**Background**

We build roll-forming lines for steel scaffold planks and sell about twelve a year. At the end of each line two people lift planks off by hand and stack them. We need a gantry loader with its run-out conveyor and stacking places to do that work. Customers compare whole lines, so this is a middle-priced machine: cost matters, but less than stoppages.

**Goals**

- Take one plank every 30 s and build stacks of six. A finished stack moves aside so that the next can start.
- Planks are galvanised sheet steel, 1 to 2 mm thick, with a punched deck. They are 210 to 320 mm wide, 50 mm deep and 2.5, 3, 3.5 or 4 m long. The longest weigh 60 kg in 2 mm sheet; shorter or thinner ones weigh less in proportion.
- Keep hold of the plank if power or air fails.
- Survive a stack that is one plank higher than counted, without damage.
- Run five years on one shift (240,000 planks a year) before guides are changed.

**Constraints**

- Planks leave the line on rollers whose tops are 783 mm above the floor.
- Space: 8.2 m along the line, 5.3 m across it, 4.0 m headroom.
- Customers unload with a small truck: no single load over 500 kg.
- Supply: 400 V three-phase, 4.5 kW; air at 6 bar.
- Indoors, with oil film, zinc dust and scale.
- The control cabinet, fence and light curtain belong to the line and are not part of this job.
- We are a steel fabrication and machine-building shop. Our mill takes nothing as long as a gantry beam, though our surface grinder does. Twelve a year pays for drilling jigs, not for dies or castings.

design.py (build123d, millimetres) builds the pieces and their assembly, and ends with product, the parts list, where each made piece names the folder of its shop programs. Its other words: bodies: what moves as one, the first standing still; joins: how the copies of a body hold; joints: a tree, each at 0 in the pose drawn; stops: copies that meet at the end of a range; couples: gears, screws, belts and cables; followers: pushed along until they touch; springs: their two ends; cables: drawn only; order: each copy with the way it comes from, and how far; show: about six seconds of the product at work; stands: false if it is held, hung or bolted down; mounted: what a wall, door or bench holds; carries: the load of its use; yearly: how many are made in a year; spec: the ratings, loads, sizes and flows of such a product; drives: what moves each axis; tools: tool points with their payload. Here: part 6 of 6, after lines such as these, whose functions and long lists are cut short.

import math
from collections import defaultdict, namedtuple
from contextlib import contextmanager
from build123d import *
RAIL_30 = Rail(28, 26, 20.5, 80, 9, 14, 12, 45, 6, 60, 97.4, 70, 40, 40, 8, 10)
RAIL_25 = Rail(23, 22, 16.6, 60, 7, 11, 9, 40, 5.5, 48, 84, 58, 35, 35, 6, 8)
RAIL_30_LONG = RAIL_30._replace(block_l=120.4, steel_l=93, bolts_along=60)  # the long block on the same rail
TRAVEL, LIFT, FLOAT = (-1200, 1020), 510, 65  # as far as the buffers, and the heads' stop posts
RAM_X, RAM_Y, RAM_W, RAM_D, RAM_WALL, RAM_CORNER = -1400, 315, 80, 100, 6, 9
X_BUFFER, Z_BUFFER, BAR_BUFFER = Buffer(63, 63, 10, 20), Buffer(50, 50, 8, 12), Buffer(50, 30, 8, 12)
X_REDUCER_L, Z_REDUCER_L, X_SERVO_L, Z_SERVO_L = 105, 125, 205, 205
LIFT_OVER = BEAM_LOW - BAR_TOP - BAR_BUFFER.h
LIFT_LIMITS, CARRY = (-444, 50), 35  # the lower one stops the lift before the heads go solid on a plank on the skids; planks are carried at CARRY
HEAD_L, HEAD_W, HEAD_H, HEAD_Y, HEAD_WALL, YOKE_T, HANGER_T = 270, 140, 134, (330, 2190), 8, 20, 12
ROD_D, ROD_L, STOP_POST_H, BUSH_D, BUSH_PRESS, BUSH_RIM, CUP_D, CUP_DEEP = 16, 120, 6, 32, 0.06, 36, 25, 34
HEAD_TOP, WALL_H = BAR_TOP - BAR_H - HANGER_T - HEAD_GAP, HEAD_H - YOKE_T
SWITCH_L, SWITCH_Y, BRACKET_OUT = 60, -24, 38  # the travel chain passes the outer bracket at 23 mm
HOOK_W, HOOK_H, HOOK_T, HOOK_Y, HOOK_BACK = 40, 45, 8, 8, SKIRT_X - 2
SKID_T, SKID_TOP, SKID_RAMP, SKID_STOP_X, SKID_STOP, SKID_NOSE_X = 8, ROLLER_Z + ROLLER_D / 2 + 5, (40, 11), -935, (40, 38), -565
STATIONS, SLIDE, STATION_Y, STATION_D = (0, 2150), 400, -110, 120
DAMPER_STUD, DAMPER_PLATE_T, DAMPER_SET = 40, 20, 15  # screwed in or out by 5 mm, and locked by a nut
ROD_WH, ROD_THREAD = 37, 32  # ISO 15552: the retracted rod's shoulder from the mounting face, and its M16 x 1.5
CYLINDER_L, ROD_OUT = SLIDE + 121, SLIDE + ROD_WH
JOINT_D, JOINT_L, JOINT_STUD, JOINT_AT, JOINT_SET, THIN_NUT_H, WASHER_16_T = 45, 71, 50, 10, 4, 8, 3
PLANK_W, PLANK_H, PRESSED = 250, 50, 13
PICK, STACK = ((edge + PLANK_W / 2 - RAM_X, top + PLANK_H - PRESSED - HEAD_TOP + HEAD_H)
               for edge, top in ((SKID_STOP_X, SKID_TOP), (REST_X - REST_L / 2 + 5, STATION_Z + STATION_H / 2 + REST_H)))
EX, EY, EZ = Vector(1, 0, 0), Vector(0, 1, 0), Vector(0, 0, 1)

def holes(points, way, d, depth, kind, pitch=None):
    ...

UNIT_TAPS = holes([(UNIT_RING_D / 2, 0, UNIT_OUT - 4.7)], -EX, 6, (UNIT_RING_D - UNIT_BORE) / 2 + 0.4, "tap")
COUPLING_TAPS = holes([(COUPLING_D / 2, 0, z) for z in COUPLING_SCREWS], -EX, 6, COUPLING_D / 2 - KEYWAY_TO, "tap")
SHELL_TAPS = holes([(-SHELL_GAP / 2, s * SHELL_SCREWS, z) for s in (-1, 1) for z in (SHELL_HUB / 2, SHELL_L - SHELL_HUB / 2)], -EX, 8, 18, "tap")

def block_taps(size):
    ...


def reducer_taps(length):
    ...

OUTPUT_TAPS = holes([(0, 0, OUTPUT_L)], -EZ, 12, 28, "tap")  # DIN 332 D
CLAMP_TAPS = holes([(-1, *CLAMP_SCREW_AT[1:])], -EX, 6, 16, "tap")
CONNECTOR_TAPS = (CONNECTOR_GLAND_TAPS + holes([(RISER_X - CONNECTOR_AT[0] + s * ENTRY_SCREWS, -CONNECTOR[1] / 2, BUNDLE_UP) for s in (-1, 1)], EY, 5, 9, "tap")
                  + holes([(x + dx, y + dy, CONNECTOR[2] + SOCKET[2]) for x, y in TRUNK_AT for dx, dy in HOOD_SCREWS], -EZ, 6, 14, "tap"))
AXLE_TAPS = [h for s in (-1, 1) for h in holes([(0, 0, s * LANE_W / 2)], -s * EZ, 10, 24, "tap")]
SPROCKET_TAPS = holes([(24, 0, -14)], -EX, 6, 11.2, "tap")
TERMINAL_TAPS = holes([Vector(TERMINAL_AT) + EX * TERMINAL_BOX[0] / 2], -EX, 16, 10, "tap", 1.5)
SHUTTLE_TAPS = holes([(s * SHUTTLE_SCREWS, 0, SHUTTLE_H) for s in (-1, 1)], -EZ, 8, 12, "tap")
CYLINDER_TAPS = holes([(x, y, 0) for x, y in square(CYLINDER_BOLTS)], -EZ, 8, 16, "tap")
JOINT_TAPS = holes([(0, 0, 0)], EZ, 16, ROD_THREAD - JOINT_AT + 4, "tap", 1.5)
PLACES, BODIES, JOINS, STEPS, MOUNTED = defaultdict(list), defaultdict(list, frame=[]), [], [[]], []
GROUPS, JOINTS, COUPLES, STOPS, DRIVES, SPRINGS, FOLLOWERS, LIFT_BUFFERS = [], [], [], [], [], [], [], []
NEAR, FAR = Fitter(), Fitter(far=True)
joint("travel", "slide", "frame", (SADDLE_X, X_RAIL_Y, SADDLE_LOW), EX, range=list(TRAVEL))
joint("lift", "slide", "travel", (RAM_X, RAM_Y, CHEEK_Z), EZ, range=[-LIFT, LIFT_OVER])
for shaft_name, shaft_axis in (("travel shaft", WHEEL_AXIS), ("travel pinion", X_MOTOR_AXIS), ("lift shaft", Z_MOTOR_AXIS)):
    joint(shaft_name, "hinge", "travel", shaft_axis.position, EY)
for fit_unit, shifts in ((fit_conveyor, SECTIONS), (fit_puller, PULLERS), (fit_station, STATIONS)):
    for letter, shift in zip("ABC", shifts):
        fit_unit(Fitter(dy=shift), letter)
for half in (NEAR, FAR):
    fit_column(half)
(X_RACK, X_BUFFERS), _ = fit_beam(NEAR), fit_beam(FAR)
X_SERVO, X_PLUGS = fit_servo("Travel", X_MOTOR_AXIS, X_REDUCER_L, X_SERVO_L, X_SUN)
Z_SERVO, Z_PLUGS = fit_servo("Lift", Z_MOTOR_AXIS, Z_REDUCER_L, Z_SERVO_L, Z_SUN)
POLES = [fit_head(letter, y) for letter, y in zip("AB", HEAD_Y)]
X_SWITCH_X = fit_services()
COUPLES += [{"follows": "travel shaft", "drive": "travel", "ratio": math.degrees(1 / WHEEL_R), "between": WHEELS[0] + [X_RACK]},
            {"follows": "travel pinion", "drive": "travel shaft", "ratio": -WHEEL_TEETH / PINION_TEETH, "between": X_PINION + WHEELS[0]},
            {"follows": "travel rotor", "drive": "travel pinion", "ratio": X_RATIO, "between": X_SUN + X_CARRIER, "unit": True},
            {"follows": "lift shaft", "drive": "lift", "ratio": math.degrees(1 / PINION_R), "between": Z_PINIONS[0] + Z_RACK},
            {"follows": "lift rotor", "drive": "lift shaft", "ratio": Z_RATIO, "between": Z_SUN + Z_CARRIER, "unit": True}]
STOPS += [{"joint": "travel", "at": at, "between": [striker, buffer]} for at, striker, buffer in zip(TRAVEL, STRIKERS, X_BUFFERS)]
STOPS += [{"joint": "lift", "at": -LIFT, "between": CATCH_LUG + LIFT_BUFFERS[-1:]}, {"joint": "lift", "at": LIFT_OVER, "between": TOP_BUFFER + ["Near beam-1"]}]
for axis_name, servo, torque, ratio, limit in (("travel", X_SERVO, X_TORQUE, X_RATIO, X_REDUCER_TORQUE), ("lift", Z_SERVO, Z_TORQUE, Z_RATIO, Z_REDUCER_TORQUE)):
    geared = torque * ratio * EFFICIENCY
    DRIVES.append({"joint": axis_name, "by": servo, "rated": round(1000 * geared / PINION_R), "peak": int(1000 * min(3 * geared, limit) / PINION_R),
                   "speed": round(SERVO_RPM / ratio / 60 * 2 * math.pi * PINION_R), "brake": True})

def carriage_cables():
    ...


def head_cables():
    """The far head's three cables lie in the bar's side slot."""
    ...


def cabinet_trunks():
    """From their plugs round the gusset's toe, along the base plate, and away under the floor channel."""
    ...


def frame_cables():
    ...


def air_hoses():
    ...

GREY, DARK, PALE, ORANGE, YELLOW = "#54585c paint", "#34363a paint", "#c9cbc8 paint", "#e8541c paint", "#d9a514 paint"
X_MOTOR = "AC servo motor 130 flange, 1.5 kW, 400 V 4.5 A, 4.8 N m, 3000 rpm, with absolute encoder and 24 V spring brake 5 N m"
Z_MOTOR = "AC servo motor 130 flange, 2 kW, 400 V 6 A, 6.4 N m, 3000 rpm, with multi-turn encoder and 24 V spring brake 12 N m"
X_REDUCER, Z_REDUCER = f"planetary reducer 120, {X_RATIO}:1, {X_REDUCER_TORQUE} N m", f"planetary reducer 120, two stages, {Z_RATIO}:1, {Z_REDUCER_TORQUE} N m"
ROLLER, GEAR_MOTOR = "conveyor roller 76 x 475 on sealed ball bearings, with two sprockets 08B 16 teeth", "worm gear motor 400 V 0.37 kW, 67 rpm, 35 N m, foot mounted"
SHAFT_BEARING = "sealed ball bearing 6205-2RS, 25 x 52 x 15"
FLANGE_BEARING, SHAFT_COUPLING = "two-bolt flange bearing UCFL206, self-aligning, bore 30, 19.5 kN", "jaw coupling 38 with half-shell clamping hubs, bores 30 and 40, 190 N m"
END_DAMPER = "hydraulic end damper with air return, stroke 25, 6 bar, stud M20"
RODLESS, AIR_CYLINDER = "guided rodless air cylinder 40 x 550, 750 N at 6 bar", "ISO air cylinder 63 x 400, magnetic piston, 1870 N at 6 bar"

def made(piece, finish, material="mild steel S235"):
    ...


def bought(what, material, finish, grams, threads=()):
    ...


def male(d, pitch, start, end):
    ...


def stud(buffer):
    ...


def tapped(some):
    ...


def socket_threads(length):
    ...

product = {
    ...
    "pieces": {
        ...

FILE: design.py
        "Service wall": made("Service wall", GREY),
        "Diaphragm": made("Diaphragm", GREY),
        "Rear gusset": made("Rear gusset", GREY),
        "Service gusset": made("Service gusset", GREY),
        "Head gusset": made("Head gusset", GREY),
        "Foot rib": made("Foot rib", GREY),
        "Head plate": made("Head plate", GREY),
        "Near beam": made("Near beam", GREY),
        "Far beam": made("Far beam", GREY),
        "Beam flange": made("Beam flange", GREY),
        "Root cap": made("Root cap", GREY),
        "Tip cap": made("Tip cap", GREY),
        "Rail pad": made("Rail pad", GREY),
        "Rack pad": made("Rack pad", GREY),
        "Rack ledge": made("Rack ledge", GREY),
        "Stop block": made("Stop block", GREY),
        "Striker": made("Striker", ORANGE),
        "Tip post": made("Tip post", DARK),
        "Pale post": made("Pale post", PALE),
        "Post spacer": made("Post spacer", PALE),
        "Post flange": made("Post flange", GREY),
        "Foot plate": made("Foot plate", GREY),
        "Motor upright": made("Motor upright", ORANGE),
        "Idler upright": made("Idler upright", ORANGE),
        "Saddle": made("Saddle", ORANGE),
        "Guide cheek": made("Guide cheek", ORANGE),
        "Side cheek": made("Side cheek", ORANGE),
        "Bearing plate": made("Bearing plate", ORANGE),
        "Catch seat": made("Catch seat", ORANGE),
        "Tie tube": made("Tie tube", ORANGE),
        "Tie flange": made("Tie flange", ORANGE),
        "Tie shim": made("Tie shim", "zinc steel"),
        "Mesh shim": made("Mesh shim", "zinc steel"),
        "Saddle shim": made("Saddle shim", "zinc steel"),
        "Switch flag": made("Switch flag", ORANGE),
        "Journal stub": made("Journal stub", "blackened steel", "steel C45"),
        "Lift drive stub": made("Lift drive stub", "blackened steel", "steel C45"),
        "Lift idler stub": made("Lift idler stub", "blackened steel", "steel C45"),
        "Travel tube": made("Travel tube", ORANGE, "structural steel S355"),
        "Lift tube": made("Lift tube", ORANGE, "structural steel S355"),
        "Pinion": made("Pinion", "blackened steel", "case-hardening steel 16MnCr5"),
        "Rack wheel": made("Rack wheel", "blackened steel", "case-hardening steel 16MnCr5"),
        "End washer": made("End washer", "blackened steel", "steel C45"),
        "Pinion spacer": made("Pinion spacer", "blackened steel", "steel C45"),
        "Ram": made("Ram", ORANGE),
        "Ram pad": made("Ram pad", ORANGE),
        "Rack bar": made("Rack bar", ORANGE),
        "Rack seat": made("Rack seat", ORANGE),
        "Catch lug": made("Catch lug", ORANGE),
        "Ram foot": made("Ram foot", ORANGE),
        "Ram cap": made("Ram cap", ORANGE),
        "Switch dog": made("Switch dog", ORANGE),
        "Gripper bar": made("Gripper bar", "anodised aluminium", "aluminium 6063-T6"),
        "Hanger": made("Hanger", "zinc steel"),
        "Yoke": made("Yoke", ORANGE),
        "Head side": made("Head side", ORANGE),
        "Head end": made("Head end", ORANGE),
        "Gland wall": made("Gland wall", ORANGE),
        "Stop post": made("Stop post", ORANGE),
        "Switch tab": made("Switch tab", "zinc steel"),
        "Long tab": made("Long tab", "zinc steel"),
        "Float bush": made("Float bush", "bronze", "phosphor bronze"),
        "Float spring": made("Float spring", "bright steel", "spring steel"),
        "Pole plate": made("Pole plate", "bright steel"),
        "Pole blade": made("Pole blade", "bright steel"),
        "Centre pole": made("Centre pole", "bright steel"),
        "Chain shelf": made("Chain shelf", YELLOW),
        "Chain guide": made("Chain guide", YELLOW),
        "Chain arm": made("Chain arm", ORANGE),
        "Lift chain bracket": made("Lift chain bracket", ORANGE),
        "Chain mast": made("Chain mast", ORANGE),
        "Mast cover": made("Mast cover", "zinc steel"),
        "Switch bracket": made("Switch bracket", ORANGE),
        "Riser duct": made("Riser duct", "galvanised steel", "galvanised steel DX51D"),
        "Riser lid": made("Riser lid", "galvanised steel", "galvanised steel DX51D"),
        "Duct stay": made("Duct stay", YELLOW),
        "Floor duct": made("Floor duct", "galvanised steel", "galvanised steel DX51D"),
        "Floor duct lid": made("Floor duct lid", "galvanised steel", "galvanised steel DX51D"),
        "Floor channel": made("Floor channel", GREY),
        "Cross channel": made("Cross channel", GREY),
        "Plain frame": made("Plain frame", GREY),
        "Chain frame": made("Chain frame", GREY),
        "Conveyor leg": made("Conveyor leg", GREY),
        "Leg gusset": made("Leg gusset", GREY),
        "Cross brace": made("Cross brace", GREY),
        "Long brace": made("Long brace", GREY),
        "Leg foot": made("Leg foot", GREY),
        "Drive plate": made("Drive plate", GREY),
        "Cover strip": made("Cover strip", GREY),
        "Guard boss": made("Guard boss", GREY),
        "Sensor arm": made("Sensor arm", GREY),
        "End stop": made("End stop", ORANGE),
        "Stop bearer": made("Stop bearer", GREY),
        "Motor shim": made("Motor shim", "zinc steel"),
        "Chain cover": made("Chain cover", ORANGE),
        "Guide wedge": made("Guide wedge", ORANGE),
        "Chain pan": made("Chain pan", GREY),
        "Drive pan": made("Drive pan", GREY),
        "Pan end": made("Pan end", GREY),
        "Drive case": made("Drive case", GREY),
        "Case cap": made("Case cap", GREY),
        "Drive guard": made("Drive guard", ORANGE),
        "End guard": made("End guard", ORANGE),
        "Puller leg": made("Puller leg", GREY),
        "Puller brace": made("Puller brace", GREY),
        "Puller bed": made("Puller bed", ORANGE),
        "Pull bar": made("Pull bar", ORANGE),
        "Pull hook": made("Pull hook", ORANGE),
        "Plank skid": made("Plank skid", DARK),
        "Wear pad": made("Wear pad", "white plastic", "acetal (POM)"),
        "Station beam": made("Station beam", GREY),
        "Station pad": made("Station pad", GREY),
        "Station leg": made("Station leg", GREY),
        "Station rib": made("Station rib", GREY),
        "Station sill": made("Station sill", GREY),
        "Station stub": made("Station stub", GREY),
        "Station cap": made("Station cap", GREY),
        "Cylinder mount": made("Cylinder mount", GREY),
        "Slide upright": made("Slide upright", DARK),
        "Slide arm": made("Slide arm", ORANGE),
        "Slide tie": made("Slide tie", GREY),
        "Rod lug": made("Rod lug", GREY),
        "Tie rib": made("Tie rib", GREY),
        "Damper plate": made("Damper plate", GREY),
        "Arm strip": made("Arm strip", PALE),
        "Push finger": made("Push finger", DARK),
        "Chain ledge": made("Chain ledge", GREY),
        "Stack rest": made("Stack rest", ORANGE),
        "Rest rib": made("Rest rib", PALE),
        "Rest stop": made("Rest stop", DARK),
        "Chain tray": made("Chain tray", ORANGE),
        "Tray bracket": made("Tray bracket", GREY),
        "Cap screw M5x40": {"bought": "ISO4762 M5x40"},
        "Cap screw M5x45": {"bought": "ISO4762 M5x45"},
        "Cap screw M6x16": {"bought": "ISO4762 M6x16"},
        "Cap screw M6x20": {"bought": "ISO4762 M6x20"},
        "Cap screw M6x25": {"bought": "ISO4762 M6x25"},
        "Cap screw M6x30": {"bought": "ISO4762 M6x30"},
        "Cap screw M6x80": {"bought": "ISO4762 M6x80"},
        "Cap screw M8x20": {"bought": "ISO4762 M8x20"},
        "Cap screw M8x25": {"bought": "ISO4762 M8x25"},
        "Cap screw M8x30": {"bought": "ISO4762 M8x30"},
        "Cap screw M10x20": {"bought": "ISO4762 M10x20"},
        "Cap screw M10x25": {"bought": "ISO4762 M10x25"},
        "Cap screw M10x30": {"bought": "ISO4762 M10x30"},
        "Cap screw M10x35": {"bought": "ISO4762 M10x35"},
        "Stainless screw M10x100": {"bought": "ISO4762 M10x100", "material": "stainless steel 304", "finish": "stainless steel"},  # carbon steel would short the core
        "Cap screw M12x25": {"bought": "ISO4762 M12x25"},
        "Cap screw M16x35": {"bought": "ISO4762 M16x35"},
        "Button screw M5x10": {"bought": "ISO7380 M5x10"},
        "Button screw M5x12": {"bought": "ISO7380 M5x12"},
        "Button screw M5x16": {"bought": "ISO7380 M5x16"},
        "Button screw M6x8": {"bought": "ISO7380 M6x8"},
        "Button screw M6x10": {"bought": "ISO7380 M6x10"},
        "Button screw M6x12": {"bought": "ISO7380 M6x12"},
        "Button screw M8x16": {"bought": "ISO7380 M8x16"},
        "Button screw M8x20": {"bought": "ISO7380 M8x20"},
        "Button screw M8x25": {"bought": "ISO7380 M8x25"},
        "Set screw M6x6": {"bought": "ISO4026 M6x6"},
        "Set screw M6x8": {"bought": "ISO4026 M6x8"},
        "Sheet screw 4.2x9.5": {"bought": "TAPPING 4.2x9.5"},
        "Jack screw M20x50": {"bought": "ISO4017 M20x50"},
        "Jack nut": {"bought": "ISO4035 M20"},
        "Hex screw M14x45": {"bought": "ISO4017 M14x45"},
        "Hex screw M14x60": {"bought": "ISO4017 M14x60"},
        "Lock screw M16x90": {"bought": "ISO4017 M16x90"},
        "Lock screw nut": {"bought": "ISO4032 M16"},
        "Levelling screw M12x25": {"bought": "ISO4017 M12x25"},
        "Lock nut M5": {"bought": "ISO7040 M5"},
        "Lock nut M6": {"bought": "ISO7040 M6"},
        "Lock nut M14": {"bought": "ISO7040 M14"},
        "Washer M8": {"bought": "ISO7089 M8"},
        "Washer M16": {"bought": "ISO7089 M16"},
        "Rod nut": {"bought": "ISO4032 M16x1.5"},
        "Rod lock nut": {"bought": "ISO4035 M16x1.5"},
        "Damper nut": {"bought": "ISO4035 M20"},
        "Switch nut": {"bought": "ISO4035 M12x1"},
        "Dowel": {"bought": "ISO2338 12x30"},
        "Carriage dowel": {"bought": "ISO2338 8x24"},
        "Bearing inner ring": bought(SHAFT_BEARING, "bearing steel", "ground steel", 40),
        "Bearing outer ring": bought(SHAFT_BEARING, "bearing steel", "ground steel", 90),
        "Flange bearing": bought(FLANGE_BEARING, "cast iron", ORANGE, 780),
        "Flange bearing ring": bought(FLANGE_BEARING, "bearing steel", "ground steel", 160, tapped(UNIT_TAPS)),
        "Jaw coupling": bought("jaw coupling 28, steel hubs, bores 32 with keyways, spider 64 Shore D, 200 N m, 400 peak", "steel", "blackened steel", 1500, tapped(COUPLING_TAPS)),
        "Shaft coupling": bought(SHAFT_COUPLING, "aluminium", ORANGE, 800, tapped(SHELL_TAPS)),
        "Stub shell": bought(SHAFT_COUPLING, "aluminium", ORANGE, 230),
        "Tube shell": bought(SHAFT_COUPLING, "aluminium", ORANGE, 200),
        "Key 10x8x40": bought("parallel key DIN6885 A 10 x 8 x 40", "steel C45", "bright steel", 24),
        "Key 10x8x70": bought("parallel key DIN6885 A 10 x 8 x 70", "steel C45", "bright steel", 43),
        "Shoulder screw": bought("shoulder screw 16 x 120, M12, ISO 7379, 12.9", "steel", "bright steel", 240, [male(12, 1.75, -ROD_L, -ROD_L - 18)]),
        "Slot nut": bought("T-slot nut for profile, slot 10, M8, steel", "steel", "zinc steel", 18, tapped(holes([(0, 0, 1.8)], -EZ, 8, 9.3, "tap"))),
        "Travel buffer": bought("cellular polyurethane buffer 63 x 63 on a steel stud M10, 200 J, 19 kN", "steel and rubber", "black rubber", 180, stud(X_BUFFER)),
        "Lift buffer": bought("cellular polyurethane buffer 50 x 50 on a steel stud M8, 100 J, 12 kN", "steel and rubber", "black rubber", 90, stud(Z_BUFFER)),
        "Bar buffer": bought("cellular polyurethane buffer 50 x 30 on a steel stud M8, 60 J, 12 kN", "steel and rubber", "black rubber", 70, stud(BAR_BUFFER)),
        "Travel rail": bought("profile rail and carriage 30, long block, 2800 long, 47.3 kN", "bearing steel", "ground steel", 12500),
        "Travel block": bought("profile rail and carriage 30, long block, 2800 long, 47.3 kN", "bearing steel", "ground steel", 1160, tapped(block_taps(RAIL_30_LONG))),
        "Lift rail": bought("profile rail and carriage 25, standard, 1500 long, 26.5 kN", "bearing steel", "ground steel", 4800),
        "Lift block": bought("profile rail and carriage 25, standard, 1500 long, 26.5 kN", "bearing steel", "ground steel", 510, tapped(block_taps(RAIL_25))),
        "Station rail": bought("profile rail and carriage 30, standard, 2080 long, 38.7 kN", "bearing steel", "ground steel", 9300),
        "Station block": bought("profile rail and carriage 30, standard, 2080 long, 38.7 kN", "bearing steel", "ground steel", 880, tapped(block_taps(RAIL_30))),
        "Travel rack": bought("gear rack module 2, 24 x 24, 400 teeth, C45 hardened and ground", "steel C45", "blackened steel", 10100),
        "Lift rack": bought("gear rack module 2, 24 x 24, 200 teeth, C45 hardened and ground", "steel C45", "blackened steel", 5050),
        "Travel reducer housing": bought(X_REDUCER, "steel", "#2b3138 paint", 5200, tapped(reducer_taps(X_REDUCER_L))),
        "Travel reducer output": bought(X_REDUCER, "steel", "bright steel", 1900, tapped(OUTPUT_TAPS)),
        "Travel reducer input": bought(X_REDUCER, "steel", "bright steel", 400, tapped(CLAMP_TAPS)),
        "Travel servo case": bought(X_MOTOR, "aluminium", "#14181f paint", 6700, socket_threads(X_SERVO_L)),
        "Travel servo rotor": bought(X_MOTOR, "steel", "bright steel", 1500),
        "Lift reducer housing": bought(Z_REDUCER, "steel", "#2b3138 paint", 6300, tapped(reducer_taps(Z_REDUCER_L))),
        "Lift reducer output": bought(Z_REDUCER, "steel", "bright steel", 2600, tapped(OUTPUT_TAPS)),
        "Lift reducer input": bought(Z_REDUCER, "steel", "bright steel", 400, tapped(CLAMP_TAPS)),
        "Lift servo case": bought(Z_MOTOR, "aluminium", "#14181f paint", 7600, socket_threads(Z_SERVO_L)),
        "Lift servo rotor": bought(Z_MOTOR, "steel", "bright steel", 2200),
        "Servo plug": bought("circular plug M23, keyed, 630 V 28 A", "zinc", "nickel", 110, tapped(holes([(0, 0, 0)], EZ, 23, 10, "tap", 1))),
        "Travel cable chain": bought("energy chain 40 x 100, R120, with end brackets", "PA6-GF30", "black plastic", 3300),
        "Travel chain end": bought("energy chain 40 x 100, R120, with end brackets", "steel", "blackened steel", 45),
        "Travel chain clamp": bought("split strain relief clamp with rubber inserts, seven lines of 5 to 12 mm", "PA6", "black plastic", 60),
        "Shelf chain clamp": bought("split strain relief clamp with rubber inserts, stacked, eight lines of 5 to 12 mm", "PA6", "black plastic", 30),
        "Lift cable chain": bought("energy chain 35 x 55, R100, with end brackets", "PA6-GF30", "black plastic", 1300),
        "Lift chain end": bought("energy chain 35 x 55, R100, with end brackets", "steel", "blackened steel", 28),
        "Lift chain clamp": bought("split strain relief clamp with rubber insert, one line of 9 mm", "PA6", "black plastic", 50),
        "Station cable chain": bought("energy chain 35 x 55, R90, with end brackets", "PA6-GF30", "black plastic", 2100),
        "Station chain end": bought("energy chain 35 x 55, R90, with end brackets", "steel", "blackened steel", 33),
        "Station chain clamp": bought("split strain relief clamp with rubber inserts, two lines of 6 and 8 mm", "PA6", "black plastic", 35),
        "Plank sensor": bought("diffuse photoelectric switch M12x1, 24 V PNP, 200 mm", "brass", "nickel", 35, [male(12, 1, 0, SWITCH_L - 8)]),
        "Stack sensor": bought("diffuse photoelectric switch M12x1, 24 V PNP, 200 mm", "brass", "nickel", 35, [male(12, 1, 0, SWITCH_L - 8)]),
        "Proximity switch": bought("inductive proximity switch M12x1, 24 V PNP, 4 mm", "brass", "nickel", 35, [male(12, 1, 0, SWITCH_L - 8)]),
        "Cable clip": bought("nylon P-clip 36", "PA6", "white plastic", 6),
        "Junction box": bought("junction box IP65 with terminals, 24 V", "ABS", "#cfc9b8 plastic", 300),
        "Base connector": bought("terminal box IP65 220 x 140 x 110 with two heavy-duty modular sockets 24 B for power, signals and air, 500 V 25 A", "aluminium", "dark grey paint", 3200, tapped(CONNECTOR_TAPS)),
        "Trunk plug": bought("heavy-duty modular plug 24 B, keyed, six modules, side-entry hood with screw locking, 500 V 25 A", "aluminium", "dark grey paint", 600),
        "Cable entry": bought("split multi-cable gland plate with rubber inserts", "PA6", "black plastic", 60),
        "Earth lug": bought("bare ring terminal 6 mm2, M6", "copper, tinned", "tin", 2.1),
        "Head distributor": bought("distributor box IP67 for two magnets and four switches, 400 V 16 A", "PA6", "#25352f plastic", 250),
        "Valve block": bought("valve terminal with three 5/2 solenoid valves, 24 V, 6 bar", "aluminium", "#d8d8d4 paint", 1800),
        "Slide valve": bought("3/2 solenoid valve with guard, 24 V, 6 bar", "aluminium", "#d9a514 paint", 400),
        "Tray box": bought("terminal box IP65, 24 V", "ABS", "white plastic", 550),
        "Air regulator": bought("filter regulator G1/4 with gauge and bracket, 10 bar", "aluminium", "#d8d8d4 paint", 450),
        "Cable gland": bought("cable gland M16 for cables of 4.5 to 10 mm", "PA6", "black plastic", 10, [male(16, 1.5, 0, -8)]),
        "Grommet": bought("rubber grommet for a 16 mm hole, 16 x 12, 1.5 mm panel", "rubber", "black rubber", 1.38),
        "Duct grommet": bought("rubber grommet for a 40 mm hole, 40 x 32, 1.5 mm panel", "rubber", "black rubber", 5),
        "Gusset grommet": bought("rubber grommet for a 70 mm hole, 70 x 62, 12 mm panel", "rubber", "black rubber", 20),
        "Magnet core": bought("AlNiCo 5 ring magnet 80 x 11 x 70", "AlNiCo", "bright steel", 2520),
        "Magnet coil": bought("switching coil 110 x 80 x 68, 170 V 8 A pulsed", "copper", "copper", 1750),
        "Potting": bought("epoxy potting resin", "epoxy", "black plastic", 2420),
        "Roller": bought(ROLLER, "steel", "chrome", 3900),
        "Roller axle": bought(ROLLER, "steel", "zinc steel", 1150, tapped(AXLE_TAPS)),
        "Roller chain": bought("roller chain 08B-1, simplex, 72 pitches", "steel", "blackened steel", 640),
        "Drive chain": bought("roller chain 08B-1, simplex, 62 pitches", "steel", "blackened steel", 550),
        "Drive sprocket": bought("sprocket 08B-1, 16 teeth, bore 20 with keyway", "steel", "blackened steel", 380, tapped(SPROCKET_TAPS)),
        "Gear motor": bought(GEAR_MOTOR, "aluminium", "#1c2f9c paint", 9500, tapped(TERMINAL_TAPS)),
        "Gear motor shaft": bought(GEAR_MOTOR, "steel", "bright steel", 1300),
        "Puller barrel": bought(RODLESS, "aluminium", "anodised aluminium", 7350),
        "Puller shuttle": bought(RODLESS, "aluminium", "anodised aluminium", 1000, tapped(SHUTTLE_TAPS)),
        "Slide cylinder": bought(AIR_CYLINDER, "aluminium", "anodised aluminium", 3300, tapped(CYLINDER_TAPS)),
        "Slide rod": bought(AIR_CYLINDER, "steel", "chrome", 1600, [male(16, 1.5, ROD_OUT, ROD_OUT + ROD_THREAD)]),
        "Floating joint": bought("floating joint M16x1.5 for piston rods, 2 mm and 5 degrees each way, 10 kN", "steel", "zinc steel", 650,
                                 tapped(JOINT_TAPS) + [male(16, 1.5, JOINT_L, JOINT_L + JOINT_STUD)]),
        "Damper": bought(END_DAMPER, "steel", "#8d9096 paint", 2500, [male(20, 2.5, 0, -DAMPER_STUD)]),
        "Damper plunger": bought(END_DAMPER, "steel", "blackened steel", 600),
    },

    # The ranges of travel and lift run from buffer to buffer; the controller works between the limit switches.
    "bodies": BODIES, "joins": JOINS, "joints": JOINTS, "couples": COUPLES, "stops": STOPS, "drives": DRIVES, "springs": SPRINGS, "followers": FOLLOWERS,
    "tools": [{"on": pole, "at": [RAM_X, y, HEAD_TOP - HEAD_H], "payload_kg": 30} for pole, y in zip(POLES, HEAD_Y)],  # one plank of 60 kg on two heads
    # The cabinet stands apart; its rails arrive at the base connector in two trunks, 18 mm for power and 16 mm for signals and air. The cell needs the line's fence and light curtain
    # The cabinet's two-channel stop button and the limit switches make a controlled stop: both servo drives ramp down at 3 m/s2 into their braking resistors;
    #   after 0.4 s the safety relay sets both spring brakes, takes torque off and drops two contactors. If the mains fail, the brakes alone stop the axes:
    #   the travel brake's 5 N m are 3 m/s2, which the plank bears. The drives' ramps keep to 2 m/s2 in work.
    # 400 V three-phase, 25 A, behind an isolator and those contactors:
    #   travel servo drive, 10 A breaker, 4.5 A and 14 A peak: 12 mm cable 4 x 1.5 + 2 x 1; encoder input: 7 mm cable
    #   lift servo drive, 16 A breaker, 6 A and 14 A peak: 12 mm cable 4 x 2.5 + 2 x 1; encoder input: 7 mm cable
    #   two conveyor inverters, 6 A breakers, 1.1 A each: 9 mm cables 4 x 1.5
    # 170 V pulses of 16 A, to each head in turn, from the fused magnet controller, which the stop leaves on:
    #   9 mm hybrid cable to the head distributor, 8 mm to each head's coils
    # 24 V, 5 A, fused: travel and lift brakes, 0.7 and 0.9 A from their drives' brake outputs, in the motor cables; PLC inputs for four travel switches (junction box),
    #   two lift switches and two plank sensors (5 mm cables) and each head's float and grip switches (hybrid cable); valves and stack sensor of each station (6 mm cable, tray box)
    # Earth: a core in each power cable, and green-yellow wires to lugs on the base plate, both conveyors, the bar and both heads
    # Air, 6 bar, from the cabinet's dump valve and pressure switch: regulator, two valve blocks, two slide cylinders, two dampers and three pullers, in 8 mm hose
    # The cylinders' end switches and the push-in fittings are not drawn
    "cables": carriage_cables() + head_cables() + frame_cables() + cabinet_trunks() + air_hoses(),
    "order": STEPS[0],
    "show": [{"move": {"travel": PICK[0], "conveyor A": 560, "conveyor B": 560}, "seconds": 1.3},
             {"move": {f"puller {k}": SKID_STOP_X + PLANK_W - HOOK_BACK + HOOK_T for k in "ABC"}, "seconds": 1},
             {"move": {"lift": PICK[1], **{f"puller {k}": 0 for k in "ABC"}}, "seconds": 1.2},
             {"move": {"lift": CARRY}, "seconds": 1.2},
             {"move": {"travel": STACK[0]}, "seconds": 2.2},
             {"move": {"lift": STACK[1]}, "seconds": 1},
             {"move": {"lift": CARRY}, "seconds": 1},
             {"move": {"travel": 0, "lift": 0, "station slide A": SLIDE, "station slide B": SLIDE}, "seconds": 1.5},
             {"move": {"station slide A": 0, "station slide B": 0}, "seconds": 1.4}],
    "carries": [{"on": POLES, "newtons": 600}],
    "spec": {"grams": 2500000, "volts": 400, "watts": 4500,
             "work": [{"drive": drive["joint"], "by": "motor", "out": drive["joint"], "travel": stroke, "newtons": newtons, "rated": drive["rated"]}
                      for drive, stroke, newtons in zip(DRIVES[-2:], (TRAVEL[1] - TRAVEL[0], LIFT + LIFT_OVER), (1100, 600))]},  # 550 kg at 2 m/s2; the plank's weight
    "stands": False, "mounted": MOUNTED,  # anchors and floor screws are set on site, and are not drawn
}
